Hello,

We integrate remote inspection equipment, and a metal mine has asked us for a tracked inspection robot with a pan and tilt arm. It goes into headings after blasting, ahead of the crew, and radios back pictures and gas readings. The workings are dark, wet and dusty. They are classed free of flammable gas, so we need IP54 but no explosion protection.

The robot must pass a 400 mm wide door and a 500 mm high duct with its arm parked, and ride in a 900 mm vehicle tray. Two people lift it, so 40 kg is the limit. It should drive at 0.4 m/s, climb and hold on a 30° muck pile, and get over a 100 mm step.

The arm carries the mine's own gas sensor, up to 1 kg. This bolts on with four M3 screws on a 13 mm square round a four-pin M8 connector (12 V, RS-485). The sensor must reach 550 mm above the floor, and the arm must still lift under 20 N at its tip on level ground. The camera should sweep at least 300° without the robot turning.

A shift needs 2 hours of running. Charging is overnight, without opening the machine, and the site keeps only 24 V class spares. A worn track must be changeable with hand tools while the electronics stay closed. Someone standing beside the robot must be able to stop every drive, and it must stop and hold by itself if the radio drops out.

We expect ten a year, all for this site. It is a mid-priced machine: sound, but not lavish. The builder is a small sheet-metal and machine shop with no budget for moulds or dies, and one fitter per robot.

Regards

---

**What the brief turns into**

At 40 kg the robot weighs 392 N. On 30°, with rolling resistance taken as 0.15 of the normal load, it needs 392 × (0.50 + 0.13) = 247 N, or 124 N a side. Turning on the pile adds about 96 N to the harder-working side, at a scrub friction of 0.6. The arm's worst case is 20 N at its tip. The door sets the width, and ten a year rules out tooling.

**1. A narrow sealed hull, with the motors outside it**

The hull is 160 mm wide. A 75 mm bay and a 5 mm outer plate on each side make 320 mm, and the idler screws' heads bring it to 344 mm.

The alternative is to put both track motors in the hull. Side by side, their 56 mm heads and the sprockets' 25 mm hubs need 162 mm, and there are 148 mm inside. One behind the other, they take 2 × 195 mm of the 610 mm deck. So each motor lies lengthwise in its bay, inside the track loop, and only its shaft and leads enter the hull.

**2. Raised track ends for the step**

Drive wheel and idler sit with their axles 200 mm above ground, twice the step's height, so a sloping run of track meets the edge. Five 54 mm road wheels a side, 116 mm apart, give 464 mm of ground contact. End wheels on the ground would lengthen the contact, but with a radius of 63 mm over the tread they would meet a 100 mm step above their axles. They would also scrub more in turns.

A seven-tooth aluminium plate enters holes in the bought 76 mm rubber track, so the drive doesn't rely on friction. Polyethylene discs beside it carry the band.

**3. A chain that stays out of the grit**

Seven pitches of 47 mm give an effective radius of 52.4 mm. Climbing takes 124 N × 0.0524 m = 6.5 N m a side, and turning on the pile 11.5 N m. The geared motor gives 8.8 N m at 88 rpm. Sprockets of 15 and 18 teeth make that about 10 N m and 73 rpm, which is 0.40 m/s. The driver's current limit allows a 20 N m peak.

The 06B-1 chain runs inside the hull. At 20 N m it pulls 20 / 0.0274 = 730 N, a twelfth of its breaking load. The 5 mm keys on the 15 mm shafts bear at most 2,670 N / (20 × 2 mm²) = 67 MPa. The front shaft has a locating bearing in the hull and a floating one in the outer plate; both are self-aligning, because a weldment sets how well the two plates line up. Spring-applied brakes are to hold the robot on the slope, which takes 98 N × 0.0524 m = 5.1 N m a side; their torque is still to be specified.

**4. Batteries in a tunnel through the hull**

Two 25.6 V, 10 Ah packs lie end to end in a welded tunnel across the hull. Packs under the cover would mean breaking the electronics' seal to change one. The tunnel is 119 × 91 mm for packs of 115 × 89 mm, and foam pads take up the gaps.

Together they hold 512 Wh. Climbing without pause takes 247 N × 0.4 m/s = 99 W, or about 200 W at 50% efficiency, plus some 35 W for electronics and brakes: 2.2 hours. Charging at 7 A takes about 3 hours through a socket in the tail.

**5. A linear actuator for the tilt**

The tip lies 309 mm from the tilt axis. The load needs 20 N × 0.309 m = 6.2 N m, and the boom and camera, estimated at 0.8 kg, add about 1.0. A 300 N actuator on a 26 mm lever gives 7.8 N m with the boom level and 7.7 N m at its lower end. A worm gearmotor like the pan's gives 3.5 N m and would need a further gear pair at the axis. The actuator's lead screw also locks itself.

The boom is 25 mm square tube with a 3 mm wall. Stress doesn't set that size: at the saddle's rear bolt, where bending is worst, the hinge's 83 N on a 98 mm lever gives 8,100 N mm / 1,300 mm³ = 6 MPa. The actuator, 33 mm to the side, adds 250 N × 33 mm / 1,700 mm³ = 5 MPa. 6063-T6 yields at about 170 MPa. The tube has to house the tilt bushes, the sensor's lead and its socket.

**6. A pan drive that slips before it breaks**

A 10 rpm worm gearmotor drives a 30:60 tooth pair, so the arm turns at 30°/s. The gearbox bears 3.5 N m, which a sideways knock of 31 N at the tip, 223 mm from the pan axis, would reach. A clutch in the pinion therefore slips first, at 2 × 0.3 × 515 N × 10 mm = 3.1 N m, or 28 N at the tip. The position sensor runs on the large gear, so a slip loses no position. The range is 340°; the antenna takes the rest.

**7. Leads and stopping**

The arm's 13 cores pass a slip ring in the hollow spindle and end in three sockets with different pin layouts on the turret. The sensor's lead runs inside the boom. Camera and sensor leads have a clamped slack loop behind the tilt axis. There are no hoses.

The stop button sits in the cover's rear wall, ahead of the tracks' rear ends, so backing into a wall can't press it. It cuts the contactor, the arm's bridges and the brakes' release. When the radio signal is lost, the controller opens the contactor and lets the brakes close.

**Making, at ten a year**

- Hull, webs and cover: laser-cut 5052, bent where needed and welded. This alloy takes a bend radius of one thickness. Threads in the hull sides and rim are cut after welding, so distortion doesn't move them.
- Outer plates, motor mounts and turret plates: laser-cut 6061, with seats and grooves milled where needed.
- Shafts, axles, bearing housings and wheels: turned. Road wheels and idlers are polyethylene, with pressed bearings.
- Gears: turned and hobbed.
- Chain and gear guards, lead clamps: printed in PA12, since the guards' hollow shapes would otherwise need a mould or much milling.
- Gaskets: cut from sheet with stock punches and a knife.
- Bought: tracks, motors, actuator, chains, sprockets, bearings, seals, packs, driver, radio, camera, lamps, switchgear, slip ring, connectors, lifting handles and fasteners.

**Assembly and service**

1. Weld the hull, using the outer plates as jigs for the webs.
2. Fit the electronics plate, then front shafts, inner forks, motors and batteries from outside.
3. Fit axles and wheels, lay on each track with its idler screwed 40 mm forward, draw the idler back, close the side with its outer plate, which already carries its handles, and tension the track.
4. Fit sprockets and chains through the hatch, then the control board, switchgear and guards.
5. Build pan drive, turret and boom onto the cover, plug it in, and screw it down on its foam seal.

For a track change the outer plate comes off and only the track's part of step 3 is repeated, with the cover closed.

**Check against the brief**

- Width 400 mm: met, 344 mm.
- Height 500 mm: met, 450 mm with the boom level.
- Length 900 mm: met, 786 mm, or 802 mm with the idlers fully back.
- Mass 40 kg: estimated at 38 kg, with about 0.5 kg of leads, or 39 kg with a 1 kg sensor; to be weighed.
- Speed 0.4 m/s: met at the motor's rated speed.
- 30° slope: climbing torque met, 6.5 of 10 N m; turning there takes 11.5 N m and so draws on the 20 N m peak. Climbing needs a grip of tan 30° = 0.58, which leaves little of the assumed 0.6 for turning, so a track with a coarser tread may be needed. Grip on wet rock and the brakes' hold are to be tested.
- 100 mm step: to be tested.
- Sensor interface: met, four M3 on a 13 mm square round a four-pin M8 socket with 12 V and RS-485.
- Sensor height 550 mm: met, 659 mm.
- 20 N at the tip on level ground: to be tested. It takes 7.2 of 7.7 N m at the tightest point, before friction in the pivots, and the boom's mass is an estimate. If these use up the 0.5 N m left, the actuator must be a stronger one.
- Sweep 300°: met, 340°.
- IP54: to be tested.
- 2 hours: 2.2 by estimate; to be tested.
- Charging overnight, unopened: met, about 3 hours.
- 24 V class: met but for two ratings. Batteries, motors and contactor work at 25.6 V nominal. The radio, lamps, camera and its light are 24 V units on a converter that holds 24 V, since the shunt regulator clamps the battery line only at 31 V, 1 V above what the camera's connector is rated for. They take 9.5 W, or 0.40 A of the converter's 0.6 A. Only the mine's gas sensor gets 12 V, as its connector asks. The tilt lead's connector, rated at 30 V, and the main switch, at 28 V, are on the battery line and must be changed for ones that bear 31 V.
- Track change with the electronics closed: met. The idler's 40 mm frees 63 mm of track, and the guide lugs need 44 mm.
- Stop button: met by the wiring. Stopping on radio loss: to be tested.
- No moulds or dies: met for every piece made here.
- Mid-priced: not costed; to be priced before release.
- Pictures and gas readings by radio: wired; range and lighting in a heading are to be tested.
- One fitter per robot: not shown; the hours and lifts have to be worked out.

Weak spots that stay open:

- The boom's tip stays 256 mm behind the front of the tracks, so the sensor samples above or beside the robot, not ahead of it.
- The camera tilts with the boom and looks upward when the sensor is raised. The mine has yet to be asked about this and the sensor's reach.
- The tilt has no slipping link. Off its rest, about 100 N at the tip of the level boom, or 56 N with it fully raised, reaches the actuator's 1,200 N static limit. A slipping or shear link must be added.
- Changing a battery means taking off an outer plate.
- The belly clears 70 mm, but the lobes of the hull sides and outer plates clear only 26 mm. If they ground on the pile or step, larger road wheels must lift them.
- The tracks may rub the outer plates' rounded edges; there is no wear strip yet, and one must be added.
- The clutch's friction is an estimate, so it is set on each robot.

**Four handles to lift it by**

Two people carry it, and 38 kg held by tracks and plate edges can slip onto a foot. Each outer plate therefore has two folding handles, 356 mm apart, one for each hand. Shared by four, the weight puts 38 × 9.81 / 4 = 93 N on each, and they are bought for 50 kg. Fixed handles, with 40 mm for a gloved hand and an 8 mm bar, would make the robot 320 + 2 × 48 = 416 mm wide, 16 mm too much for the door. Folded, these stand 12 mm off the plates, no further than the idler screws' heads, so the width stays at 344 mm.

design.py (build123d, millimetres) builds the pieces and their assembly, and ends with product, the parts list, where each made piece names the folder of its shop programs. Its other words: bodies: what moves as one, the first standing still; joins: how the copies of a body hold; joints: a tree, each at 0 in the pose drawn; stops: copies that meet at the end of a range; loops: pins that close a linkage; couples: gears, screws, belts and cables; rolls: how it runs on the floor; cables: drawn only; order: each copy with the way it comes from, and how far; show: about six seconds of the product at work; along: threaded on before the wire is fixed; yearly: how many are made in a year; spec: the ratings, loads, sizes and flows of such a product; drives: what moves each axis; tools: tool points with their payload. Part 1 of 5:

FILE: design.py
"""Tracked mine inspection robot with a pan and tilt arm. x runs across, the front is -y, z is up."""
import functools
import math

from build123d import *


SIDES = (-1, 1)  # the robot's right, then its left
ENDS = (-1, 1)  # front, rear
UP = (Align.CENTER, Align.CENTER, Align.MIN)
DOWN = (Align.CENTER, Align.CENTER, Align.MAX)
THREAD_PITCH = {3: 0.5, 4: 0.7, 5: 0.8, 6: 1.0, 8: 1.25, 10: 1.5, 12: 1.5}
CLEARANCE = {3: 3.4, 4: 4.5, 5: 5.5, 6: 6.6, 8: 9.0}
LEAD = 0.5  # lead-in chamfer of seats and shaft ends
STAY_TAP, AXLE_TAP, IDLER_TAP, BARREL_TAP, FOOT_TAP, LIGHT_TAP, CAP_TAP, TOOL_TAP, EDGE_TAP, BEZEL_TAP = 17, 13, 16, 9, 11.5, 7, 8, 6, 8.5, 6  # depths of blind threads
DOWEL_TIGHT, DOWEL_SEAT, PILOT_PLAY = 0.02, 8, 0.05  # reamed holes: the press of a dowel, the depth of a blind seat, and the play of what is located
SINK_D = 9  # for ISO 10642 M4
PANEL_PLAY = 0.2  # of a hole round a bush, barrel or hub
LOCK_NUTS = {10: (0.75, 12, 2.5), 12: (1, 15, 2.5), 14: (1.5, 19, 3), 16: (1.5, 19, 2.8)}  # thin nuts: pitch, across flats, height
# Every screw and gland in a tapped hole, but for the cover's, is set in medium thread-locker, which also seals the threads through the hull
SLEEVE_D = 8  # sleeves that keep screws from crushing plastic, foam or tube
BONDED_SEALS = {4: (4.5, 5.4, 7, 1), 6: (6.7, 8.25, 11, 1), 10: (10.7, 12.6, 16, 1.5)}  # lip, inside and outside of the steel ring, thickness

# Track: 38 pitches of 47 mm, driven by teeth that enter its holes
TRACK_X, TRACK_W, TRACK_PITCH, TRACK_PITCHES = 123, 76, 47, 38
BAND_T, TREAD_H, TREAD_W, TREAD_FLAT, TREAD_SWEEP, TREAD_LEAD = 7, 7, 12, 24, 22, 26
DRIVE_HOLE_D, DRIVE_TEETH = 13, 7
LUG_GAP, LUG_W, LUG_H, LUG_ROOT, LUG_TIP = 34, 8, 7, 13, 7  # guide lugs, either side of the wheels

# Wheels
AXLE_Z, DRIVE_Y, IDLER_Y = 200, -324, 336
BIG_R = 48.8  # drive wheel and idler
WHEEL_R, WHEEL_W, ROAD_STEP = 27, 32, 116
ROAD_Z = WHEEL_R + BAND_T + TREAD_H
ROLLERS = [(k * ROAD_STEP, ROAD_Z) for k in range(-2, 3)] + [(0, AXLE_Z + BIG_R - WHEEL_R)]  # five road wheels and the carrier roller
WHEEL_X = TRACK_X - WHEEL_W / 2
BEARING_D, BEARING_OD, BEARING_W = 12, 28, 8  # 6001-2RS
SEAT_TIGHT, WHEEL_TIGHT = 0.015, 0.2  # press fits of outer rings in aluminium and in polyethylene, each against a shoulder
RING_D, SPACER_BORE, AXLE_FIT = 16.5, 12.2, 11.98  # what bears on an inner ring
SPACER_L = WHEEL_W - 2 * BEARING_W
AXLE_HEX, AXLE_STUD, AXLE_STUD_L = 17, 10, 20

# Hull
HULL_X, WALL_T, SKIN_T, WEB_T = 80, 6, 3, 5
INSIDE_X = HULL_X - WALL_T
DECK_Y, DECK_Z = 305, 243
NOSE_Y, NOSE_TOP, NOSE_FOOT = 362, 231, 182
FLOOR_Y, FLOOR_Z = 276, 70
SKIN_SEAM = ((NOSE_Y + FLOOR_Y) / 2, (NOSE_FOOT + FLOOR_Z) / 2)
NOSE_LINE = [(-DECK_Y - 0.6, DECK_Z), (-NOSE_Y, NOSE_TOP), (-NOSE_Y, NOSE_FOOT), (-SKIN_SEAM[0], SKIN_SEAM[1])]
BELLY_LINE = [NOSE_LINE[-1], (-FLOOR_Y, FLOOR_Z), (FLOOR_Y, FLOOR_Z), SKIN_SEAM]
HATCH_W, HATCH_L = 128, 556
COVER_SCREWS = [(x, end * 296) for end in ENDS for x in (-60, -20, 20, 60)]
EDGE_X, EDGE_PITCH, EDGE_DOWEL_Y, EDGE_DOWEL_D = HULL_X - WALL_T / 2, 120, 240, 3  # screws and dowels in the sides' top edges, outside the seal
EDGE_SCREW_Y = [(k - 1.5) * EDGE_PITCH for k in range(4)]
EDGE_SCREWS = [(side * EDGE_X, y) for side in SIDES for y in EDGE_SCREW_Y]
EDGE_DOWELS = [(side * EDGE_X, EDGE_DOWEL_Y) for side in SIDES]  # they let the cover seat one way round only
PANEL_Z = (NOSE_TOP + NOSE_FOOT) / 2
PANEL_HOLES = {"switch": (-46, 12.2), "charge": (46, 16.2)}  # x and diameter in the tail
TUNNEL_Y, TUNNEL_Z, TUNNEL_L, TUNNEL_H = 71, 146.5, 119, 91
TUNNEL_LINE = [(-TUNNEL_L / 2 - SKIN_T, 0), (-TUNNEL_L / 2 - SKIN_T, -TUNNEL_H / 2 - SKIN_T), (TUNNEL_L / 2 + SKIN_T, -TUNNEL_H / 2 - SKIN_T), (TUNNEL_L / 2 + SKIN_T, 0)]
GLANDS = {"motor": (-75, 178), "encoder": (-22, 190)}
PACK_SOCKET, PACK_THREAD, PACK_FLAT = (190, 133), 16, 7  # a D-hole clocks the keyed socket, so that its angled plug points at the pack

# Side frames
PLATE_X, PLATE_T, PLATE_TOP = 155, 5, 238
PLATE_EDGE = 1.5  # the outline is rounded on both faces, where the track may rub
BAY_W = PLATE_X - HULL_X
LOBE_Z, LOBE_FLAT, ARCH_Z, ARCH_FOOT = 26, 12, 48, 36
PLATE_REAR = [(377, 181), (377, 220), (338, PLATE_TOP)]
PLATE_CROWN = [(110, PLATE_TOP), (36, 233), (12, PLATE_TOP)]
PLATE_FRONT = [(-326, PLATE_TOP), (-NOSE_Y, 223), (-NOSE_Y, 174), (-290, 106)]
WINDOWS = [[(18, 112), (226, 112), (226, 139), (142, 172), (18, 172)], [(132, 199), (231, 199), (231, 157)],
           [(22, 70), (112, 70), (112, 89), (22, 89)], [(138, 70), (214, 70), (214, 89), (138, 89)]]
WINDOW_R, AXLE_SLOT = 5, 13
TAB_PLAY, TAB_SLIP, TAB_PROUD = 0.25, 0.8, 3  # play in the hull and in the outer plate, which is screwed on as the jig while the webs are welded
SHELF_TOP = TUNNEL_Z - TUNNEL_H / 2
GUIDE_L, GUIDE_H, GUIDE_RAMP, GUIDE_SCREW_Y, GUIDE_SEAT = 130, 30, 8, 45, 11
GUIDE_Y, GUIDE_Z = 156, 218.5
# each web: its length, then the middle and length of its tabs in the outer plate and in the hull
WEBS = {"shelf": (430, [(-180, 40), (-90, 80), (90, 80), (180, 40)], [(-180, 40), (180, 40)]),
        "diagonal": (165, [(0, 153)], [(0, 50)]), "top": (116, [(0, 76)], [(0, 40)]), "centre": (74, [(0, 44)], [(0, 30)])}
# y, z and slope of each web's middle
WEB_PLACES = {"shelf": [(0, SHELF_TOP - WEB_T / 2, 0)], "diagonal": [(end * 175, 173, -end * 23) for end in ENDS],
              "top": [(end * GUIDE_Y, GUIDE_Z - WEB_T / 2, 0) for end in ENDS], "centre": [(0, SHELF_TOP + WEBS["centre"][0] / 2, 90)]}
DRAINS = [(end * y, BAY_W / 2) for end in ENDS for y in (35, 75, 110, 190)]
STAY, STAY_D, STAY_SPIGOT = (-243, 114), 16, 10
HANDLE, HANDLE_L, HANDLE_H, HANDLE_SEAT, HANDLE_FOOT, HANDLE_BAR, HANDLE_REACH = (178, 182), 140, 12, 9, 18, 8, 47  # folding handles, no higher than the idler screws' heads; the bar clears the webs' tabs
HANDLE_TAPS = [(end * HANDLE[0] + foot * HANDLE_L / 2, HANDLE[1]) for end in ENDS for foot in ENDS]

# Idler tensioner: the axle works from 4 ahead of its place to 16 behind it. With the outer plate off it goes 40 ahead, which frees 63 of track; the lugs need 44
FORK_T, FORK_H, FORK_FRONT, FORK_REAR = 12, 42, -70, 26
FORK_BRIDGE, FORK_SLOT = (-36, -14), 12.2
FORK_SCREWS = [(y, z) for y in (-61, -39.5, -18) for z in (-14, 14)]
INNER_FORK_SCREWS = FORK_SCREWS[:2] + FORK_SCREWS[-2:]
IDLER_WASHER, IDLER_FLANGE = (8.4, 23, 4), (24, 3)  # the axle's clamp bridges the slot with a DIN 6340 washer outside and the spacer's flange inside
JACK_L = 45  # with a nylon locking patch; a ball-ended key reaches the outer fork's through the upper window, 5 degrees off its axis
DRAW_L, DRAW_REAR, DRAW_SLOT = 80, 30, (-52, 22)  # the inner fork's screw, also with a patch, runs through the axle; its head stands behind the tail, free for a spanner

# Front shaft, in two self-aligning bearings: a 2202-2RS in the hull locates it, and a 2201-2RS floats in the outer plate
HOUSING_D, HOUSING_T, HOUSING_PILOT, HOUSING_PILOT_L, HOUSING_PCD = 56, 10, 36, 10, 46  # on the outer plate
CARTRIDGE_D, CARTRIDGE_T, CARTRIDGE_PILOT, CARTRIDGE_LAND, CARTRIDGE_BOSS, CARTRIDGE_PCD = 66, 6, 42, 47, 43, 56  # on the hull
HULL_BEARING, PLATE_BEARING, SHAFT_BEARING_W = (15, 35), (12, 32), 14
HULL_SEAL, PLATE_SEAL = (15, 26, 7), (12, 22, 5)
JOURNAL_TIGHT, SEAT_SLIP, BEARING_FLOAT = 0.01, 0.01, 1  # k6 on the shaft, H7 in the housings
HULL_BEARING_X, PLATE_BEARING_X = 79, PLATE_X - HOUSING_T  # their inboard faces
SHAFT_END, SHAFT_D, SHAFT_COLLAR = 40, 16, 19
HUB_D, HUB_FLANGE_D, HUB_FLANGE_T, HUB_PCD = 30, 60, 8, 46
TOOTH_T, TOOTH_R = 8, 57
TOOTH_W, TOOTH_EDGE, TOOTH_FILLET = 10, 3, 1.5  # rounded to bear in the track's round holes; they have 1.9 of side play there, the lugs 1
DISC_T = (WHEEL_W - TOOTH_T) / 2
HUB_X = WHEEL_X - HUB_FLANGE_T
HUB_KEY, SMALL_KEY = (5, 25), (4, 14)  # DIN 6885 A, width and length; hub and sprockets take the first, at 67 MPa for 20 N m
HUB_KEY_X, SPROCKET_KEY_X = HUB_X + 20, 53.5
KEY_DEPTH = {4: (2.5, 1.8), 5: (3, 2.3)}  # in the shaft, in the hub
CIRCLIPS = {10: (1, 9.6, 1.8, 3.3), 15: (1, 14.3, 2.2, 3.6), 16: (1, 15.2, 2.2, 3.7), 25: (1.2, 23.9, 3, 4.4)}  # DIN 471: thickness, groove, width, lugs
BORE_CLIP_T, BORE_CLIP_GROOVE, BORE_CLIP_W, BORE_CLIP_LUG, BORE_CLIP_EDGE = 1.5, 37, 3.4, 5.4, 3  # DIN 472 for 35, and the bore beyond its groove

# Chain drive, 06B-1 on 15 and 18 teeth: 730 N at 20 N m, a twelfth of its breaking load
CHAIN_X, CHAIN_PITCH, CHAIN_LINKS, CHAIN_ROLLER, CHAIN_H, CHAIN_PIN, CHAIN_W = 64, 9.525, 50, 6.35, 8.26, 3.28, 13.5
INNER_LINK, OUTER_LINK = (5.72, 8.53), (8.63, 10.73)  # between and over the plates
BIG_TEETH, SMALL_TEETH, CHAIN_CENTRES = 18, 15, 159.5
SPROCKET_T, SPROCKET_L, SPROCKET_BORE, SPROCKET_SET, SPROCKET_HUB = 5.3, 25, 15, 12.5, {SMALL_TEETH: 34, BIG_TEETH: 43}
MOTOR_Z = 133
CHAIN_SLOPE = math.asin((MOTOR_Z - AXLE_Z) / CHAIN_CENTRES)
MOTOR_Y = DRIVE_Y + CHAIN_CENTRES * math.cos(CHAIN_SLOPE)

# Each chain has two guards, which come out past the wired driver and board: the rear one lifts off the motor's sprocket, and the front one follows through its place
CASE_X, CASE_WALL, CASE_R, CASE_CUP_X, CASE_CUP_R = 51, 2, 34, 37, 25
CASE_RIM, CASE_SPLIT, CASE_PLAY, CASE_HEM = INSIDE_X - 1 - CASE_X, -255, 0.4, 90
CASE_OPEN = -312  # the rim is left out ahead of this, where the nose closes it
CASE_WINDOW, CASE_WINDOW_Y = (10, 30), -235  # over the middle of the upper run, to feel the slack and oil the chain
CASE_FOOT_Y, CASE_FOOT, CASE_LEG_H, CASE_SCREW_X = -224, (12, 38), 45, CASE_X - 5.5
CASE_LUG, CASE_LUG_Z, CASE_BOSS = (10, 31, 4), 190, (10, 18, 8)
CASE_SCREWS = [(CASE_SCREW_X, CASE_FOOT_Y + end * 9) for end in ENDS]
CASE_LUG_SCREWS = [(CASE_SCREW_X, CASE_SPLIT - CASE_PLAY - CASE_BOSS[1] / 2 + end * 4) for end in ENDS]
INSERT_D, INSERT_L = 4, 4  # heat-set, M3

# Track motor and its sliding mount, which seats on metal with an O-ring in each face
HEAD_D, GEAR_L, CAN_D, CAN_L, BRAKE_L = 56, 40, 52, 80, 19
MOTOR_PILOT, MOTOR_PCD, MOTOR_SINK, MOTOR_PORT = 28, 40, (9.5, 5.5), 30
MOUNT_T, MOUNT_R, MOUNT_FRONT, MOUNT_TRAVEL = 10, 4, -52, (-2, 7)  # the travel takes up 2.7 % of wear
MOUNT_OUTLINE = [(MOUNT_FRONT, -10), (-44, -30), (18, -30), (56, 28), (56, 41), (20, 41), (MOUNT_FRONT, 10.5)]
MOUNT_SCREWS = [(-31, -18), (-37, 5), (46, 33)]  # each in line with the outer plate's front window
MOUNT_MID, MOUNT_SLOT = sum(MOUNT_TRAVEL) / 2, (CLEARANCE[5], MOUNT_TRAVEL[1] - MOUNT_TRAVEL[0] + CLEARANCE[5])
MOUNT_RING, HEAD_RING, RING_CORD, RING_GROOVE = 52, 48, 2, (2.7, 1.5)  # the O-rings' bores and cord, their grooves' width and depth
MOTOR_X = HULL_X + MOUNT_T
MOTOR_SHAFT_L, MOTOR_KEY_Z = MOTOR_X - SHAFT_END, MOTOR_X - SPROCKET_KEY_X
BLOCK, BLOCK_SIZE, BLOCK_JACK, BLOCK_SCREWS = (-268, 130), (20, 28, 14), 6, [(0, -9), (0, 9)]  # its jack screw holds the mount against the chain; a ball-ended key passes between hull and track
GASKET_T, GASKET_GAP = 1, 0.8

# Batteries
PACK_L, PACK_H, PACK_W, PACK_X, PACK_SEAM, PACK_LEAD = 115, 89, 149, 1, -22, 129
PACK_Z = SHELF_TOP + PACK_H / 2
PAD_L, PAD_W, PAD_T, PAD_X = 50, 14, 3, 42  # foam strips in gaps of 2; each presses with 60 N, so that a hand draws the pack out
BRACKET_T, BRACKET_Y, BRACKET_W, BRACKET_FOOT, BRACKET_H, BRACKET_REACH, BRACKET_KNEE = 3, 152, 30, 24, 44, 35, 10
BRACKET_X = PACK_X + PACK_W + BRACKET_T
BRACKET_LINE = [(-BRACKET_FOOT, 0), (0, 0), (0, BRACKET_H)]
BRACKET_SCREWS, CLINCH_HOLE = [(-15, -8), (-15, 8)], 5.4

# Electrics on two plates in the hull
STANDOFF_H, STANDOFF_D, STANDOFF_TAP, TRAY_T = 10, 7.1, 6.5, 5
TRAY_TOP = FLOOR_Z + STANDOFF_H + TRAY_T
TRAYS = {"electronics": (-129, 104, 262), "power": (206, 120, 138)}  # y, width and length
TRAY_SCREWS = {name: [(side * (width / 2 - 8), y + end * (length / 2 - 8)) for end in ENDS for side in SIDES] for name, (y, width, length) in TRAYS.items()}
BOARD_Y, BOARD_W, BOARD_L, BOARD_T, BOARD_LIFT = -88, 100, 114, 1.6, 8
BOARD_HOLES = [(x, y) for x in (-45, 45) for y in (-52, 52)]
BOARD_PLUGS = {"supply": (-33, 49), "arm": (-6, 49), "radio": (30, 49), "stop": (-22, 38), "pan motor": (-4, 38), "limits": (14, 38), "pan sensor": (32, 38), "contactor": (-12, -8),
               "right lamp": (-40, -39), "left lamp": (40, -39), "right encoder": (-27, -50), "driver": (-6, -50), "left encoder": (27, -50)}
FOOT_T = 3
# each unit: x, y, the sizes of its foot, its height, and its screw holes
UNITS = {"driver": (0, -212, (70, 64), 24, [(x, y) for x in (-31, 31) for y in (-26, 26)]),
         "radio": (0, -14, (72, 30), 18, [(-31, 0), (31, 0)]),
         "terminals": (0, 151, (88, 26), 22, [(-40, 0), (40, 0)]),
         "pack fuses": (-27, 185, (64, 34), 22, [(-28, 0), (28, 0)]),
         "branch fuses": (22, 185, (30, 38), 22, [(0, -15), (0, 15)]),
         "diode": (49, 184, (20, 34), 12, [(0, -13), (0, 13)]),
         "fuse": (-20, 240, (22, 56), 20, [(0, -24), (0, 24)]),
         "feed fuse": (-40, 236, (14, 48), 18, [(0, -20), (0, 20)]),
         "contactor": (10, 240, (34, 56), 38, [(0, -24), (0, 24)]),
         "shunt": (44, 233, (28, 56), 30, [(0, -24), (0, 24)])}
TRAY_UNITS = {"electronics": ("driver", "radio"), "power": ("terminals", "pack fuses", "branch fuses", "diode", "fuse", "feed fuse", "contactor", "shunt")}

# Cover
COVER_T, COVER_Y, COVER_TOP, COVER_TOP_X = 2, 285, 294, 55
SKIRT_X, SKIRT_TOP, FLANGE_X = 70, 265, 82  # behind the tracks an upright skirt is welded from outside; its 2 fillet has a land of 4 beside the screws' heads
SEAL_T, SEAL_GAP, FLANGE_T, EDGE_STOP_D = 3, 2, 3, 6
COVER_Z = DECK_Z + SEAL_GAP + FLANGE_T
COVER_SIDE = [(SKIRT_X, COVER_Z), (SKIRT_X, SKIRT_TOP), (COVER_TOP_X, COVER_TOP)]
COVER_LINE = COVER_SIDE + [(-x, z) for x, z in COVER_SIDE[::-1]]
FRONT_T = 6  # both end walls are flat plates that cover the shell's ends, and are welded all round from outside
LAMP_X, LAMP_Z, LAMP_D = 55, 260, 14
STOP_HOLE, STOP_Z = 22.3, 269  # in the rear wall, where backing into a wall can't press the button
ANTENNA, ANTENNA_H, ANTENNA_FOOT = (-38, 254), 120, 11

# Pan axis
PAN_Y, PAN_RANGE = 92, (-157, 183)  # either end lies 10 degrees short of the antenna
BASE_D, BASE_T, BASE_SQUARE = 100, 8, 60
BASE_LAND = 72  # seats on the cover, inside the gasket
BARREL_D, BARREL_L, BARREL_PCD = 58, 49, 50
PAN_BORE, PAN_OD, PAN_W, PAN_SPAN, PAN_SEAL = 25, 42, 9, 40, 30  # 6905-2RS, seal 30 x 42 x 7
BARREL_Z = COVER_TOP - BARREL_L
DOUBLER_W, DOUBLER_T = 96, 6
MODULE, GEAR_TEETH, PINION_TEETH, GEAR_W, BACKLASH = 1.5, 60, 30, 7, 0.08
GEAR_CENTRES = MODULE * (GEAR_TEETH + PINION_TEETH) / 2
GEAR_HUB, PINION_HUB, PINION_HUB_L = 10, 22, 6.5
GEAR_Z = BARREL_Z - GEAR_HUB - GEAR_W
SPINDLE_Z, SPINDLE_BORE, SPINDLE_FLANGE, SPINDLE_FLANGE_T, SPINDLE_PILOT, SPINDLE_PCD = 220, 15, 56, 5, 22, 40  # the bore lets the arm's sockets through
PAN_KEY_Z, DOWEL, DOWEL_D = 237, (0, SPINDLE_PCD / 2), 4
SLIP_D, SLIP_L, SLIP_STUB, SLIP_STUB_L, SLIP_SET_Z = 16, 30, 5.5, 6, SPINDLE_Z + 3  # capsule slip ring, held in the spindle's foot by a set screw
CARRIER_T, CARRIER_W, CARRIER_FRONT, CARRIER_REAR = 3, 104, -112, 98
CARRIER_DOWELS = [(side * BARREL_PCD / 2, 0) for side in SIDES]  # with the reamed pilots they hold both gears' centres within 0.1
CARRIER_TIES = [(side * 42, y) for side in SIDES for y in (CARRIER_FRONT + 12, CARRIER_REAR - 12)]
WORM_SCREWS = [(x, y - GEAR_CENTRES) for x in (-15, 15) for y in (13, -35)]
WORM_BOSS, POT_BUSH = 13, 10  # the bushes round the motor's and the potentiometer's shafts
CARRIER_PILOTS = [(CARRIER_DOWELS, DOWEL_D + PILOT_PLAY), ([(0, -GEAR_CENTRES)], WORM_BOSS + PILOT_PLAY), ([(0, GEAR_CENTRES)], POT_BUSH + PILOT_PLAY)]
CARRIER_Z, PINION_SET = BARREL_Z - CARRIER_T, GEAR_W + PINION_HUB_L / 2
PINION_PIN, PIN_WALL, PIN_SLOT = (3, 24), 0.6, 0.36  # spring pin through the clutch's hub and the motor's shaft
# Slip clutch: a disc spring grips the pinion between two dry friction washers. At half its travel it gives 515 N; at a friction of 0.3 the pinion then slips at 3.1 N m, and the gearbox bears 3.5.
# The nuts are set and locked so that 28 N at the boom's tip turns the turret. Potentiometer, switches and stop go with the pan gear, so a slip loses no position
CLUTCH_D, CLUTCH_COLLAR, CLUTCH_BORE, CLUTCH_THREAD, CLUTCH_FLAT, CLUTCH_TAIL = 25, 5.5, 14, 12, 5, 10
LINING_T, LINING_SEAT, PRESSURE_T = 1, 0.7, 2
SPRING_BORE, SPRING_T, SPRING_FREE, SPRING_SET = 12.2, 0.7, 1.6, 0.45  # DIN 2093 C 25
CLUTCH_PIN = GEAR_W + LINING_T + CLUTCH_COLLAR / 2
CLUTCH_TOP, CLUTCH_SEAT = GEAR_W + LINING_T + CLUTCH_COLLAR, 12.5  # the hub's upper end, and the depth of its seat on the motor's shaft
PAN_CASE_Z, PAN_CASE_GAP, PAN_CASE_FLOOR = 214, 2.5, 3  # the gears' guard
PAN_CASE_WINDOW, PAN_CASE_WINDOW_X = (9, 38), 16  # lets the slip ring's 13-way plug through
PAN_CASE_EARS = (43, 55)
PAN_CASE_SCREWS = [(side * PAN_CASE_EARS[0], end * PAN_CASE_EARS[1]) for side in SIDES for end in ENDS]
# The gear's pin closes a limit switch 6 degrees before each end and lets it open at the end, where the controller stops; 2 degrees on it meets the stop screw.
STOP_R, SENSOR_ANGLE, SENSOR_DROP = 38, 13, 0.5
STOP_PIN = (STOP_R * math.sin(math.radians(sum(PAN_RANGE) / 2)), STOP_R * math.cos(math.radians(sum(PAN_RANGE) / 2)))
SENSORS = [(side * STOP_R * math.sin(math.radians(SENSOR_ANGLE)), -STOP_R * math.cos(math.radians(SENSOR_ANGLE))) for side in SIDES]

# Turret and boom
TURRET_Z, TURRET_T = 308, 6
TURRET_TOP = TURRET_Z + TURRET_T
TURRET_RING = 48  # O-ring on the spindle's flange
TURRET_OUTLINE = [(44, -50), (44, 25), (26, 55), (26, 110)]  # one half
TILT_Y, TILT_Z, TILT_D, TILT_RANGE = 178, 362, 10, (-5, 74)
CHEEK_X, CHEEK_T, CHEEK_R, CHEEK_FOOT, CHEEK_SCREWS = 14, 8, 15, (-33, 20), (-25, 12)
GUARD_X, GUARD_Y, GUARD_L, GUARD_SECTION = 24, 66, 44, [(0, 0), (18, 0), (18, 8), (4, 32), (0, 32)]
GUARD_SCREWS = [(6.5, -13), (6.5, 13)]
BOOM_W, BOOM_WALL, BOOM_TAIL, BOOM_REACH = 25, 3, 16, 309
BUSH_OD, BUSH_FLANGE, BUSH_FLANGE_T, BUSH_L = 12, 16, 1.25, 6
TILT_FLOAT, ACCESS_D = 0.3, 9  # end play of the tilt shaft; holes that let the saddle's screws into the boom
PLUG_FACE, PLUG_L, PLUG_SCREW, TOOL_SQUARE = 4, 20, 4, 13
PLUG_PLAY, SLEEVE_PLAY = 0.4, 0.3  # of the spigots and the camera's sleeve, in tubes that are left as extruded
PLUG_WAYS = [(1, 0), (0, 1), (-1, 0), (0, -1)]  # a screw in each side of the boom's tip
TOOL_THREAD, TOOL_PITCH, TOOL_TAIL, TOOL_POTTING = 12, 1, 12, 12  # M8 panel socket to IEC 61076-2-104, with its lead potted in; the lead's plug passes the tapped hole
BOOM_DRAIN = 4  # in the underside, close behind the tool plug
BOOM_SLOT = (12, 30)  # in the underside, below the grommet: the tool lead's plug leaves the bore here, and goes straight up through the grommet's hole

# A junction box closes the spindle's bore and carries an M8 socket, each coded differently, for each of the arm's leads.
# Its front edge is the rest on which the boom is parked for driving, at the lower end of the tilt
BOX_W, BOX_L, BOX_H, BOX_Y, BOX_WALL, BOX_R, BOX_EDGE = 46, 52, 26, 3, 3, 4.5, 1
BOX_FOOT, BOX_FOOT_T = 9, 4
BOX_POCKET = (BOX_W - 2 * BOX_WALL, BOX_L - 2 * BOX_WALL)
BOX_SCREWS = [(side * 19, BOX_Y + end * (BOX_L + BOX_FOOT) / 2) for side in SIDES for end in ENDS]
PORT_THREAD, PORT_FLANGE, PORT_FACE, PORT_TAIL, PORT_Z = 10, 13, 8, 7, 12
PORT_PLUG_D, PORT_PLUG_END = 9.7, 32
# each socket's place on the inside of the wall, and the way that it looks
PORTS = {"camera": ((-9, BOX_Y + BOX_POCKET[1] / 2, PORT_Z), (0, 1, 0)), "tool": ((9, BOX_Y + BOX_POCKET[1] / 2, PORT_Z), (0, 1, 0)), "tilt": ((-BOX_POCKET[0] / 2, 8, PORT_Z), (-1, 0, 0))}
# The camera's and the tool's leads are clamped at both ends of their loop, on the turret and on the boom
ARM_LEAD, CLAMP_SIZE, CLAMP_X, CLAMP_GRIP = 4, (24, 16, 6), 7, 0.4
TURRET_CLAMP, BOOM_CLAMP, CLAMP_SCREWS = 190, 165, [(0, end * 4.5) for end in ENDS]
LEAD_GROMMET, STUB_GROMMET = (10, ARM_LEAD), (8, 5)  # hole and bore; the leads' plugs pass the larger hole

# Tilt actuator, between a stud on the right cheek and one on the camera saddle. Its end switches open with the boom on its rest, and at 74.7 degrees
RAM_FOOT, RAM_TIP = (163, 340), (68, 382)
RAM_EYE, RAM_PIN, RAM_CLOSED, RAM_STROKE = 8, 5, 101.5, 32
RAM_TUBE, RAM_TUBE_L, RAM_ROD, RAM_CAN, RAM_CAN_L, RAM_OFFSET = 16, 88, 10, 15, 68, 18
RAM_LENGTH = math.dist(RAM_FOOT, RAM_TIP)
CHEEK_STUD = (RAM_FOOT[0] - TILT_Y, RAM_FOOT[1] - TILT_Z)
STUD_HEX, STUD_BODY, STUD_THREAD = 10, 7, 14
RAM_X = CHEEK_X + CHEEK_T + STUD_BODY + RAM_EYE / 2

# Camera; its tilt is set by hand and clamped by the bolt
CAMERA_Y, CAMERA_Z, CAMERA_TILT = 59, 427, 4
CAMERA_W, CAMERA_H, CAMERA_WALL, CAMERA_FRONT, CAMERA_REAR = 30, 40, 3, -42, 48
BEZEL_T, BEZEL_PLUG, CAP_T, CAP_PLUG, LENS_THREAD = 6, 16, 4, 12, 14
BEZEL_SCREW = (4, -10)  # behind the bezel and below the lens, in each side
LIGHT_SCREW, LIGHT_SCREW_X, CAP_SCREW, GROMMET_Y = 10, 8, 7, 28
LIGHT_LEAD, BOOM_GROMMET = -20, 112
SPIGOT_BELOW, SPIGOT_SIDE = CAMERA_WALL - CAMERA_H / 2, (CAMERA_W - PLUG_PLAY) / 2 - CAMERA_WALL
SADDLE_W, SADDLE_H, SADDLE_Y, SADDLE_L = 32, 16, 61, 54
SADDLE_Z = TILT_Z + BOOM_W / 2
SADDLE_BOLTS, EAR_SCREWS = (55, 80), [(42, RAM_TIP[1]), RAM_TIP]
EAR_T, EAR_R, EAR_TAP = 6, 9, 13
EAR_OUTLINE = [(-25, -37), (-25, -52), (-7, -52), (-1, -73), (27, -73), (27, -43), (17, -37)]  # about the camera's pivot
EAR_SLOT = (2, -24, 18, 6)


def circle_of(pcd, count=4, start=45):
    """Points on a bolt circle."""
    return [(pcd / 2 * math.cos(math.radians(start + k * 360 / count)), pcd / 2 * math.sin(math.radians(start + k * 360 / count))) for k in range(count)]


def about(centre, points):
    return [(centre[0] + a, centre[1] + b) for a, b in points]


def square_of(side):
    return [(a * side / 2, b * side / 2) for a in (-1, 1) for b in (-1, 1)]


HOUSING_SCREWS, CARTRIDGE_SCREWS = (about((DRIVE_Y, AXLE_Z), circle_of(pcd)) for pcd in (HOUSING_PCD, CARTRIDGE_PCD))  # in the outer plate, in the hull
TENSIONER_SCREWS = about((IDLER_Y, AXLE_Z), FORK_SCREWS)
HULL_M5 = {"fork": about((IDLER_Y, AXLE_Z), INNER_FORK_SCREWS), "mount": about((MOTOR_Y, MOTOR_Z), MOUNT_SCREWS), "block": about(BLOCK, BLOCK_SCREWS)}
HULL_TAPS = [point for points in HULL_M5.values() for point in points]
GUIDE_SCREWS = [(end * GUIDE_SCREW_Y, TRACK_X - HULL_X) for end in ENDS]
BASE_SCREWS = about((0, PAN_Y), square_of(BASE_SQUARE))
TURRET_SINKS = [(side * (GUARD_X + x), GUARD_Y - PAN_Y + y) for side in SIDES for x, y in GUARD_SCREWS] + [(side * (CHEEK_X + CHEEK_T / 2), TILT_Y - PAN_Y + y) for side in SIDES for y in CHEEK_SCREWS]
TURRET_TAPS = BOX_SCREWS + about((0, TURRET_CLAMP - PAN_Y), CLAMP_SCREWS)
BOOM_TAPS = about((0, BOOM_CLAMP - TILT_Y), CLAMP_SCREWS)
BOOM_DRAIN_Y = PLUG_FACE + PLUG_L + BOOM_DRAIN / 2 - BOOM_REACH
CASE_AXLES = [(DRIVE_Y, AXLE_Z), (MOTOR_Y + MOUNT_MID, MOTOR_Z)]
UNIT_SCREWS = {tray: [p for name in names for p in about(UNITS[name][:2], UNITS[name][4])] for tray, names in TRAY_UNITS.items()}
GUARD_FEET, GUARD_LUGS = ([(side * x, y) for side in SIDES for x, y in screws] for screws in (CASE_SCREWS, CASE_LUG_SCREWS))
TRAY_TAPS = {"electronics": UNIT_SCREWS["electronics"] + about((0, BOARD_Y), BOARD_HOLES) + GUARD_FEET, "power": UNIT_SCREWS["power"]}


def stepped(start, *steps, bore=False, edge=LEAD):
    """A turned contour as (radius, z), from (diameter, length) steps; every outside corner has a lead-in."""
    points, z, out = [], start, -1 if bore else 1
    for k, (d, length) in enumerate(steps):
        drops = [out * (d - steps[j][0]) / 2 if 0 <= j < len(steps) else 2 * LEAD for j in (k - 1, k + 1)]
        low, high = [max(min(edge, drop / 2, length / 3), 0) for drop in drops]
        low, high = round(low, 1), round(high, 1)
        points += [(d / 2 - out * low, z)] * bool(low) + [(d / 2, z + low), (d / 2, z + length - high)] + [(d / 2 - out * high, z + length)] * bool(high)
        z += length
    return points


def wheel_section(radius):
    seat = (BEARING_OD - WHEEL_TIGHT, BEARING_W)
    return dict(outside=stepped(0, (2 * radius, WHEEL_W)), bore=stepped(0, seat, (BEARING_OD - 4, SPACER_L), seat, bore=True))


def sleeve_section(outside, bore, length, edge=LEAD):
    return dict(outside=stepped(0, (outside, length), edge=edge), bore=stepped(0, (bore, length), bore=True, edge=edge))


def circlip_groove(shaft, z):
    thick, groove = CIRCLIPS[shaft][:2]
    return groove, z, thick + 0.1


# Half sections of the turned pieces; grooves outside and recesses inside are (diameter, z, width). Sizes of fits
COLLAR_L, IDLER_SPACER_L = WHEEL_X - HULL_X, PLATE_X - FORK_T - WHEEL_X - WHEEL_W
CARTRIDGE_X, CARTRIDGE_FACE = HULL_X - HOUSING_PILOT_L, HULL_X + GASKET_GAP + CARTRIDGE_T
BORE_CLIP_X = HULL_BEARING_X + SHAFT_BEARING_W
CARTRIDGE_END = BORE_CLIP_X + BORE_CLIP_T + 0.1 + BORE_CLIP_EDGE
SHAFT_TIP = PLATE_X + HOUSING_PILOT_L
SHAFT_CLIPS = (CHAIN_X + SPROCKET_T / 2, HULL_BEARING_X - CIRCLIPS[SPROCKET_BORE][0])  # behind the sprocket, and against the hull's bearing
TILT_GRIP = 2 * (CHEEK_X + CHEEK_T)
TURNED = {
    "road wheel": wheel_section(WHEEL_R),
    "idler wheel": wheel_section(BIG_R),
    "wheel spacer": sleeve_section(RING_D, SPACER_BORE, SPACER_L),
    "idler spacer": dict(outside=stepped(0, (RING_D, IDLER_SPACER_L - IDLER_FLANGE[1]), IDLER_FLANGE), bore=stepped(0, (SPACER_BORE, IDLER_SPACER_L), bore=True)),
    "pan spacer": sleeve_section(PAN_SEAL, PAN_BORE + 0.2, PAN_SPAN - PAN_W),
    "drive disc": sleeve_section(2 * BIG_R, HUB_D, DISC_T),
    "disc sleeve": sleeve_section(SLEEVE_D - 0.05, CLEARANCE[5], DISC_T, edge=0.2),
    "camera sleeve": sleeve_section(SLEEVE_D, CLEARANCE[5], CAMERA_W - 2 * CAMERA_WALL - SLEEVE_PLAY, edge=0.2),
    "frame stay": dict(outside=stepped(1 - WALL_T, (STAY_SPIGOT, WALL_T - 1), (STAY_D, BAY_W))),
    "road axle": dict(outside=stepped(-AXLE_STUD_L, (AXLE_STUD, AXLE_STUD_L), (AXLE_HEX + 3, COLLAR_L - 2), (RING_D, 2), (AXLE_FIT, BAY_W - COLLAR_L - 0.2))),
    "idler axle": dict(outside=stepped(0.5, (AXLE_FIT, FORK_T - 0.3), (RING_D, COLLAR_L - FORK_T - 0.2), (AXLE_FIT, BAY_W - COLLAR_L + PLATE_T - 0.5))),
    "bearing housing": dict(outside=stepped(CARTRIDGE_X, (CARTRIDGE_PILOT - 0.05, HOUSING_PILOT_L), (CARTRIDGE_LAND, GASKET_GAP), (CARTRIDGE_D, CARTRIDGE_T), (CARTRIDGE_BOSS, CARTRIDGE_END - CARTRIDGE_FACE)),
                            bore=stepped(CARTRIDGE_X, HULL_SEAL[1:], (HULL_BEARING[1] - 5, HULL_BEARING_X - CARTRIDGE_X - HULL_SEAL[2]), (HULL_BEARING[1] + SEAT_SLIP, CARTRIDGE_END - HULL_BEARING_X), bore=True),
                            recesses=[(BORE_CLIP_GROOVE, BORE_CLIP_X, BORE_CLIP_T + 0.1)]),
    "outer housing": dict(outside=stepped(PLATE_BEARING_X, (HOUSING_D, HOUSING_T), (HOUSING_PILOT - 0.05, HOUSING_PILOT_L)),
                          bore=stepped(PLATE_BEARING_X, (PLATE_BEARING[1] + SEAT_SLIP, SHAFT_BEARING_W + BEARING_FLOAT), PLATE_SEAL[1:], bore=True)),
    "drive shaft": dict(outside=stepped(SHAFT_END, (SPROCKET_BORE - 0.02, HULL_BEARING_X - SHAFT_END), (HULL_BEARING[0] + JOURNAL_TIGHT, SHAFT_BEARING_W), (SHAFT_COLLAR, HUB_X - BORE_CLIP_X),
                                        (SHAFT_D - 0.02, PLATE_BEARING_X - HUB_X), (PLATE_BEARING[0] + JOURNAL_TIGHT, SHAFT_BEARING_W), (AXLE_FIT, BEARING_FLOAT + PLATE_SEAL[2])),
                        grooves=[circlip_groove(SPROCKET_BORE, SHAFT_CLIPS[0]), circlip_groove(SPROCKET_BORE, SHAFT_CLIPS[1] - 0.1), circlip_groove(SHAFT_D, WHEEL_X + WHEEL_W)]),
    "drive hub": dict(outside=stepped(0, (HUB_FLANGE_D, HUB_FLANGE_T), (HUB_D - 0.05, WHEEL_W)), bore=stepped(0, (SHAFT_D, HUB_FLANGE_T + WHEEL_W), bore=True)),
    "pan housing": dict(outside=stepped(0, (BARREL_D, BARREL_L), (BASE_LAND, GASKET_GAP), (BASE_D, BASE_T - GASKET_GAP)),
                        bore=stepped(0, (PAN_OD - SEAT_TIGHT, PAN_W), (PAN_OD - 5, PAN_SPAN - PAN_W), (PAN_OD - SEAT_TIGHT, BARREL_L + BASE_T - PAN_SPAN), bore=True)),
    "pan spindle": dict(outside=stepped(SPINDLE_Z, (PAN_BORE - 0.02, COVER_TOP - SPINDLE_Z), (PAN_SEAL, TURRET_Z - SPINDLE_FLANGE_T - COVER_TOP), (SPINDLE_FLANGE, SPINDLE_FLANGE_T), (SPINDLE_PILOT - 0.05, TURRET_T)),
                        bore=stepped(SPINDLE_Z, (SLIP_D, SLIP_L), (SPINDLE_BORE, TURRET_TOP - SPINDLE_Z - SLIP_L), bore=True), grooves=[circlip_groove(PAN_BORE, GEAR_Z - 1.3)]),
    "pan gear": dict(outside=stepped(0, (MODULE * (GEAR_TEETH + 2), GEAR_W), (34, GEAR_HUB - 1.5), (31, 1.5)), bore=stepped(0, (PAN_BORE, GEAR_W + GEAR_HUB), bore=True)),
    "pan pinion": sleeve_section(MODULE * (PINION_TEETH + 2), CLUTCH_BORE, GEAR_W),
    "clutch hub": dict(outside=stepped(-CLUTCH_TAIL, (CLUTCH_THREAD, CLUTCH_TAIL - LINING_SEAT), (CLUTCH_BORE - 0.05, LINING_SEAT + GEAR_W + LINING_T), (CLUTCH_D, CLUTCH_COLLAR), edge=0.3)),
    "sensor gear": dict(outside=stepped(0, (MODULE * (PINION_TEETH + 2), GEAR_W), (PINION_HUB, PINION_HUB_L)), bore=stepped(0, (6, GEAR_W + PINION_HUB_L), bore=True)),
    "tilt shaft": dict(outside=stepped(-3, (16, 3), (TILT_D - 0.06, TILT_GRIP + 3.5)), grooves=[circlip_groove(TILT_D, TILT_GRIP + TILT_FLOAT)]),
    "tilt bush": dict(outside=stepped(-BUSH_FLANGE_T, (BUSH_FLANGE, BUSH_FLANGE_T), (BUSH_OD + 0.04, BUSH_L)), bore=stepped(-BUSH_FLANGE_T, (TILT_D, BUSH_FLANGE_T + BUSH_L), bore=True)),
    "actuator stud": dict(outside=stepped(-STUD_THREAD, (6, STUD_THREAD), (STUD_HEX + 2, STUD_BODY), (RAM_PIN - 0.15, RAM_EYE + 3)), grooves=[(4, STUD_BODY + RAM_EYE + 0.2, 0.8), (4.6, -2, 2)]),
}


# Shared features

def half_section(outside, bore=(), grooves=(), recesses=()):
    with BuildSketch(Plane.XZ) as section:
        with BuildLine():
            Polyline(*outside, *(bore[::-1] or [(0, outside[-1][1]), (0, outside[0][1])]), close=True)
        make_face()
        for d, z, width in grooves:
            with Locations((d / 2, z)):
                Rectangle(1, width, align=Align.MIN, mode=Mode.SUBTRACT)
        for d, z, width in recesses:
            with Locations((d / 2, z)):
                Rectangle(2, width, align=(Align.MAX, Align.MIN), mode=Mode.SUBTRACT)
    return section.sketch


def bent_section(plane, line, thick):
    """Sheet that lies to the left of its outer face, bent at a radius of one thickness."""
    outer = [Vector(*p) for p in line]
    normals = [(b - a).normalized().rotate(Axis.Z, 90) for a, b in zip(outer, outer[1:])]
    inner = [p + (m + n) * thick / (1 + m.dot(n)) for p, m, n in zip(outer, normals[:1] + normals, normals + normals[-1:])]
    with BuildSketch(plane) as section:
        with BuildLine():
            FilletPolyline(*outer, radius=2 * thick)
            FilletPolyline(*inner, radius=thick)
            Line(outer[0], inner[0])
            Line(outer[-1], inner[-1])
        make_face()
    return section.sketch


def rounded(points, radius):
    with BuildSketch() as outline:
        with BuildLine():
            FilletPolyline(*points, radius=radius, close=True)
        make_face()
    face = outline.sketch.face()
    return face if face.normal_at().Z > 0 else -face


def holes(points, d):
    """Round holes in the sketch being drawn."""
    with Locations(*points):
        Circle(d / 2, mode=Mode.SUBTRACT)


def flatted(d, flat, both=False):
    """A circle with a flat so far along +X, or on both sides."""
    with BuildSketch() as outline:
        Circle(d / 2)
        with Locations((flat, 0)):
            Rectangle(2 * flat if both else 2 * d, 2 * d, align=(Align.MAX, Align.CENTER), mode=Mode.INTERSECT)
    return outline.sketch


def blind_thread(places, size, depth):
    """Tapped holes, drilled three pitches deeper, in the part being built; each place looks out of the face."""
    core, drilled = size - THREAD_PITCH[size], depth + 3 * THREAD_PITCH[size]
    with Locations(*places):
        Cylinder(size / 2, depth, align=DOWN, mode=Mode.SUBTRACT)
        Cylinder(core / 2, drilled, align=DOWN, mode=Mode.SUBTRACT)
        with Locations((0, 0, -drilled)):
            Cone(0, core / 2, 0.3 * core, align=DOWN, mode=Mode.SUBTRACT)


def dowel_seat(places, d):
    """Blind reamed holes for pressed dowels; each place looks out of the face."""
    with Locations(*places):
        Cylinder((d - DOWEL_TIGHT) / 2, DOWEL_SEAT, align=DOWN, mode=Mode.SUBTRACT)
        with Locations((0, 0, -DOWEL_SEAT)):
            Cone(0, d / 2 - 0.1, 0.3 * (d - 0.2), align=DOWN, mode=Mode.SUBTRACT)


def lead_in(places, d):
    """Chamfers the mouths of a bore; each place looks out of the face."""
    with Locations(*places):
        Cone(d / 2, d / 2 + LEAD, LEAD, align=DOWN, mode=Mode.SUBTRACT)


def facing(point, way):
    return Plane(origin=point, z_dir=way).location


def key_seat(shaft, key, z):
    """The sketch of a closed keyway on the +x side of a shaft."""
    with BuildSketch(Plane.YZ.offset(shaft / 2 - KEY_DEPTH[key[0]][0])) as seat:
        with Locations((0, z)):
            SlotOverall(key[1], key[0], rotation=90)
    return seat.sketch


def keyway(bore, key):
    Box(bore / 2 + KEY_DEPTH[key[0]][1], key[0], 200, align=(Align.MIN, Align.CENTER, Align.CENTER), mode=Mode.SUBTRACT)


def tab_slots(which, play):
    """Slots for the webs' tabs: 1 in the outer plate, 2 in the hull."""
    for name, places in WEB_PLACES.items():
        for y, z, slope in places:
            for middle, length in WEBS[name][which]:
                with Locations(Location((y, z), slope) * Pos(middle, 0)):
                    Rectangle(length + play, WEB_T + play, mode=Mode.SUBTRACT)


def outline_edges(part):
    """The outer edges of a plate's two faces."""
    faces = part.faces().sort_by(Axis.Z)
    return faces[0].outer_wire().edges() + faces[-1].outer_wire().edges()


def scallops():
    """A side plate's lower edge, front to rear: a lobe round each road wheel's axle."""
    points = [(y + dy, z) for y, _ in ROLLERS[:-1] for dy, z in ((-ARCH_FOOT, ARCH_Z), (-LOBE_FLAT, LOBE_Z), (LOBE_FLAT, LOBE_Z), (ARCH_FOOT, ARCH_Z))]
    return points[1:-1]


def tooth_gaps(teeth):
    """The gaps of an involute spur gear, 20 degrees, with a tooth on +x."""
    pitch = MODULE * teeth / 2
    base, root, tip = pitch * math.cos(math.radians(20)), pitch - 1.25 * MODULE, pitch + 1.1 * MODULE
    involute = lambda r: math.tan(math.acos(base / r)) - math.acos(base / r)
    half = lambda r: (math.pi * MODULE / 2 + BACKLASH) / (2 * pitch) + involute(r) - involute(pitch)
    start = max(base + 0.05, pitch - MODULE)
    flank = [(r * math.cos(half(r)), r * math.sin(half(r))) for r in (start + (tip - start) * k / 4 for k in range(5))]
    floor = (root, flank[0][1] - 0.15 * MODULE)
    with BuildSketch() as gap:
        with BuildLine():
            Spline(*flank)
            Spline(*[(x, -y) for x, y in flank])
            Polyline(flank[0], floor, (floor[0], -floor[1]), (flank[0][0], -flank[0][1]))
            Line(flank[-1], (flank[-1][0], -flank[-1][1]))
        make_face()
    with BuildSketch() as gaps:
        with PolarLocations(0, teeth, 180 / teeth):
            add(gap.sketch)
    return gaps.sketch


# Hull: a tab and slot weldment in 5052. Side plates are drawn with y along X and z along Y.

def make_hull_side():
    top = [(NOSE_Y, NOSE_FOOT), (NOSE_Y, NOSE_TOP), (DECK_Y, DECK_Z)]
    with BuildPart() as side:
        with BuildSketch():
            add(rounded(scallops() + top + [(-y, z) for y, z in top[::-1]], 2 * SKIN_T))
            with Locations((TUNNEL_Y, TUNNEL_Z)):
                RectangleRounded(TUNNEL_L, TUNNEL_H, SKIN_T, mode=Mode.SUBTRACT)
            tab_slots(2, TAB_PLAY)
            holes(ROLLERS, AXLE_STUD + 0.3)
            holes([(MOTOR_Y + MOUNT_MID, MOTOR_Z)], MOTOR_PORT)
            holes([(DRIVE_Y, AXLE_Z)], CARTRIDGE_PILOT + 0.2)
            holes(CARTRIDGE_SCREWS, 4)
            holes(HULL_TAPS, 5)
            holes([STAY], STAY_SPIGOT + TAB_PLAY)
            holes(GLANDS.values(), 12)  # M12 x 1.5
            with Locations(PACK_SOCKET):
                add(flatted(PACK_THREAD + PANEL_PLAY, PACK_FLAT + PANEL_PLAY / 2), mode=Mode.SUBTRACT)
        extrude(amount=WALL_T)
        blind_thread([facing((y, DECK_Z, WALL_T / 2), (0, 1, 0)) for y in EDGE_SCREW_Y], 3, EDGE_TAP)
        dowel_seat([facing((EDGE_DOWEL_Y, DECK_Z, WALL_T / 2), (0, 1, 0))], EDGE_DOWEL_D)
    return side.part


def make_nose():
    with BuildPart() as nose:
        extrude(bent_section(Plane.YZ, NOSE_LINE, SKIN_T), amount=INSIDE_X, both=True)
    return nose.part


def make_tail():
    """The nose's shape, turned to the rear, with holes for main switch and charge socket"""
    with BuildPart() as tail:
        add(make_nose())
        with BuildSketch(Plane.XZ.offset(NOSE_Y)):
            for x, d in PANEL_HOLES.values():
                with Locations((-x, PANEL_Z)):
                    Circle(d / 2)
        extrude(amount=-SKIN_T, mode=Mode.SUBTRACT)
    return tail.part


def make_belly():
    with BuildPart() as belly:
        extrude(bent_section(Plane.YZ, BELLY_LINE, SKIN_T), amount=INSIDE_X, both=True)
        with BuildSketch(Plane.XY.offset(FLOOR_Z)):
            with Locations(*TRAY_SCREWS["electronics"], *TRAY_SCREWS["power"]):
                Circle(STANDOFF_D / 2)
        extrude(amount=SKIN_T, mode=Mode.SUBTRACT)
    return belly.part


def make_tunnel_half():
    with BuildPart() as half:
        extrude(bent_section(Plane.YZ, TUNNEL_LINE, SKIN_T), amount=INSIDE_X, both=True)
    return half.part


def make_rim():
    with BuildPart() as rim:
        with BuildSketch():
            Rectangle(2 * INSIDE_X, 2 * DECK_Y)
            RectangleRounded(HATCH_W, HATCH_L, 8, mode=Mode.SUBTRACT)
            holes(COVER_SCREWS, 4)
        extrude(amount=WALL_T)
    return rim.part

def web_outline(name):
    """A web across the bay between hull and outer plate, Y outward, with its tabs."""
    length, outer, inner = WEBS[name]
    with BuildSketch() as web:
        Rectangle(length, BAY_W, align=(Align.CENTER, Align.MIN))
        for middle, width in outer:
            with Locations((middle, BAY_W)):
                Rectangle(width, PLATE_T + TAB_PROUD, align=(Align.CENTER, Align.MIN))
        chamfer(web.vertices().group_by(Axis.Y)[-1], 1.5)
        for middle, width in inner:
            with Locations((middle, 0)):
                Rectangle(width, WALL_T - 1, align=(Align.CENTER, Align.MAX))
    return web.sketch


def make_shelf():
    with BuildPart() as shelf:
        with BuildSketch():
            add(web_outline("shelf"))
            holes(DRAINS, 24)
            holes([(end * BRACKET_Y + y, BRACKET_X - HULL_X + x) for end in ENDS for x, y in BRACKET_SCREWS], CLEARANCE[4])
        extrude(amount=WEB_T)
    return shelf.part


def make_diagonal_web():
    with BuildPart() as web:
        extrude(web_outline("diagonal"), amount=WEB_T)
    return web.part


def make_top_web():
    with BuildPart() as web:
        with BuildSketch():
            add(web_outline("top"))
            holes(GUIDE_SCREWS, 5)
        extrude(amount=WEB_T)
    return web.part


def make_centre_web():
    with BuildPart() as web:
        extrude(web_outline("centre"), amount=WEB_T)
    return web.part


# Side frames and running gear

def outer_plate_outline():
    crown = PLATE_CROWN + [(-y, z) for y, z in PLATE_CROWN[::-1]]
    with BuildSketch() as outline:
        add(rounded(scallops() + PLATE_REAR + crown + PLATE_FRONT, 10))
        for end in ENDS:
            for window in WINDOWS:
                add(rounded([(end * y, z) for y, z in window], WINDOW_R), mode=Mode.SUBTRACT)
        with Locations((DRIVE_Y - 30, AXLE_Z), (IDLER_Y + FORK_BRIDGE[1] + 30, AXLE_Z)):
            SlotOverall(60, AXLE_SLOT, mode=Mode.SUBTRACT)
        tab_slots(1, TAB_SLIP)
        holes(ROLLERS, CLEARANCE[6])
        holes([(DRIVE_Y, AXLE_Z)], HOUSING_PILOT + 0.2)
        holes(HOUSING_SCREWS, CLEARANCE[4])
        holes(TENSIONER_SCREWS, CLEARANCE[5])
        holes([STAY], CLEARANCE[8])
        holes(HANDLE_TAPS, 5)
    return outline.sketch


def make_outer_plate():
    with BuildPart() as plate:
        extrude(outer_plate_outline(), amount=PLATE_T)
        fillet(outline_edges(plate.part), PLATE_EDGE)
    return plate.part


def make_frame_stay():
    with BuildPart() as stay:
        revolve(half_section(**TURNED["frame stay"]), Axis.Z)
        blind_thread([Pos(0, 0, BAY_W)], 8, STAY_TAP)
    return stay.part


def make_track_guide():
    with BuildPart() as guide:
        Box(GUIDE_L, WHEEL_W, GUIDE_H, align=UP)
        chamfer(guide.edges().filter_by(Axis.Y).group_by(Axis.Z)[-1], GUIDE_RAMP)
        with Locations(*[(y, 0, GUIDE_H) for y, _ in GUIDE_SCREWS]):
            CounterBoreHole(CLEARANCE[5] / 2, CLEARANCE[5], GUIDE_H - GUIDE_SEAT)
    return guide.part


def make_road_wheel():
    with BuildPart() as wheel:
        revolve(half_section(**TURNED["road wheel"]), Axis.Z)
    return wheel.part


def make_idler_wheel():
    with BuildPart() as wheel:
        revolve(half_section(**TURNED["idler wheel"]), Axis.Z)
    return wheel.part


def make_wheel_spacer():
    with BuildPart() as spacer:
        revolve(half_section(**TURNED["wheel spacer"]), Axis.Z)
    return spacer.part


def make_idler_spacer():
    with BuildPart() as spacer:
        revolve(half_section(**TURNED["idler spacer"]), Axis.Z)
    return spacer.part


def hexagon_bar(across):
    with BuildSketch() as bar:
        RegularPolygon(across / 2, 6, major_radius=False)
    return bar.sketch


def make_road_axle():
    """From hexagon bar: an M10 stud through the hull, and M6 for the outer plate's screw."""
    section = TURNED["road axle"]
    with BuildPart() as axle:
        revolve(half_section(**section), Axis.Z)
        extrude(hexagon_bar(AXLE_HEX), amount=BAY_W, both=True, mode=Mode.INTERSECT)
        blind_thread([Pos(0, 0, section["outside"][-1][1])], 6, AXLE_TAP)
    return axle.part


def make_idler_axle():
    section = TURNED["idler axle"]
    with BuildPart() as axle:
        revolve(half_section(**section), Axis.Z)
        blind_thread([Pos(0, 0, section["outside"][-1][1])], 8, IDLER_TAP)
        with Locations(facing((0, 0, FORK_T / 2), (1, 0, 0))):
            Hole(6 / 2)  # M6 for the draw screw
    return axle.part


def fork_outline():
    middle = (FORK_FRONT + FORK_REAR) / 2
    with BuildSketch() as fork:
        with Locations((middle, 0)):
            RectangleRounded(FORK_REAR - FORK_FRONT, FORK_H, 4)
        with Locations((FORK_BRIDGE[1] + 30, 0), (FORK_BRIDGE[0] - 30, 0)):
            RectangleRounded(60, FORK_SLOT, 3.5, mode=Mode.SUBTRACT)
        fillet(fork.vertices().filter_by(lambda v: abs(abs(v.Y) - FORK_SLOT / 2) < 0.01 and abs(v.X - middle) > (FORK_REAR - FORK_FRONT) / 2 - 0.01), 1)
    return fork.sketch


def make_inner_fork():
    """The idler's axle is captive in the slot; an M6 screw through the rear end draws it back."""
    with BuildPart() as fork:
        with BuildSketch():
            with Locations(((FORK_FRONT + DRAW_REAR) / 2, 0)):
                RectangleRounded(DRAW_REAR - FORK_FRONT, FORK_H, 4)
            with Locations((sum(DRAW_SLOT) / 2, 0)):
                SlotOverall(DRAW_SLOT[1] - DRAW_SLOT[0], FORK_SLOT, mode=Mode.SUBTRACT)
            holes(INNER_FORK_SCREWS, CLEARANCE[5])
        extrude(amount=FORK_T)
        with Locations(facing((0, 0, FORK_T / 2), (1, 0, 0))):
            Cylinder(CLEARANCE[6] / 2, DRAW_REAR, align=UP, mode=Mode.SUBTRACT)
    return fork.part


def make_outer_fork():
    """The idler's axle slides in the rear slot; an M6 jack screw through the bridge pushes it."""
    with BuildPart() as fork:
        extrude(fork_outline(), amount=FORK_T)
        with Locations(*FORK_SCREWS):
            Hole(5 / 2)
        with Locations(facing((0, 0, FORK_T / 2), (1, 0, 0))):
            Hole(6 / 2)
    return fork.part


def make_bearing_housing():
    """Seats for a 2202 bearing, its circlip and a 15 x 26 x 7 seal. Its land seats on the hull, inside the gasket."""
    with BuildPart() as housing:
        revolve(half_section(**TURNED["bearing housing"]), Axis.Z)
        with Locations(*[(x, y, CARTRIDGE_FACE) for x, y in circle_of(CARTRIDGE_PCD)]):
            Hole(CLEARANCE[4] / 2)
    return housing.part


def make_outer_housing():
    """Seats for a 2201 bearing, which floats, and a 12 x 22 x 5 seal."""
    with BuildPart() as housing:
        revolve(half_section(**TURNED["outer housing"]), Axis.Z)
        with Locations(*[(x, y, PLATE_X) for x, y in circle_of(HOUSING_PCD)]):
            Hole(4 / 2)
    return housing.part


def make_drive_shaft():
    with BuildPart() as shaft:
        revolve(half_section(**TURNED["drive shaft"]), Axis.Z)
        extrude(key_seat(SHAFT_D, HUB_KEY, HUB_KEY_X), amount=5, mode=Mode.SUBTRACT)
        extrude(key_seat(SPROCKET_BORE, HUB_KEY, SPROCKET_KEY_X), amount=5, mode=Mode.SUBTRACT)
    return shaft.part


def make_drive_hub():
    with BuildPart() as hub:
        revolve(half_section(**TURNED["drive hub"]), Axis.Z)
        keyway(SHAFT_D, HUB_KEY)
        with Locations(*circle_of(HUB_PCD)):
            Hole(5 / 2)
    return hub.part


def make_drive_disc():
    with BuildPart() as disc:
        revolve(half_section(**TURNED["drive disc"]), Axis.Z)
        with Locations(*circle_of(HUB_PCD)):
            Hole(SLEEVE_D / 2)
    return disc.part


def make_disc_sleeve():
    with BuildPart() as sleeve:
        revolve(half_section(**TURNED["disc sleeve"]), Axis.Z)
    return sleeve.part


def tooth_plate_outline():
    with BuildSketch() as wheel:
        Circle(BIG_R)
        with PolarLocations(TOOTH_R - TOOTH_W, DRIVE_TEETH, 90):
            SlotOverall(2 * TOOTH_W, TOOTH_W)
        fillet([v for flank in wheel.edges().filter_by(GeomType.LINE) for v in flank.vertices() if Vector(v).length < BIG_R + 0.01], TOOTH_FILLET)
        holes([(0, 0)], HUB_D + 0.2)
        holes(circle_of(HUB_PCD), CLEARANCE[5])
    return wheel.sketch


def make_tooth_plate():
    with BuildPart() as plate:
        extrude(tooth_plate_outline(), amount=TOOTH_T)
        fillet(outline_edges(plate.part), TOOTH_EDGE)
    return plate.part
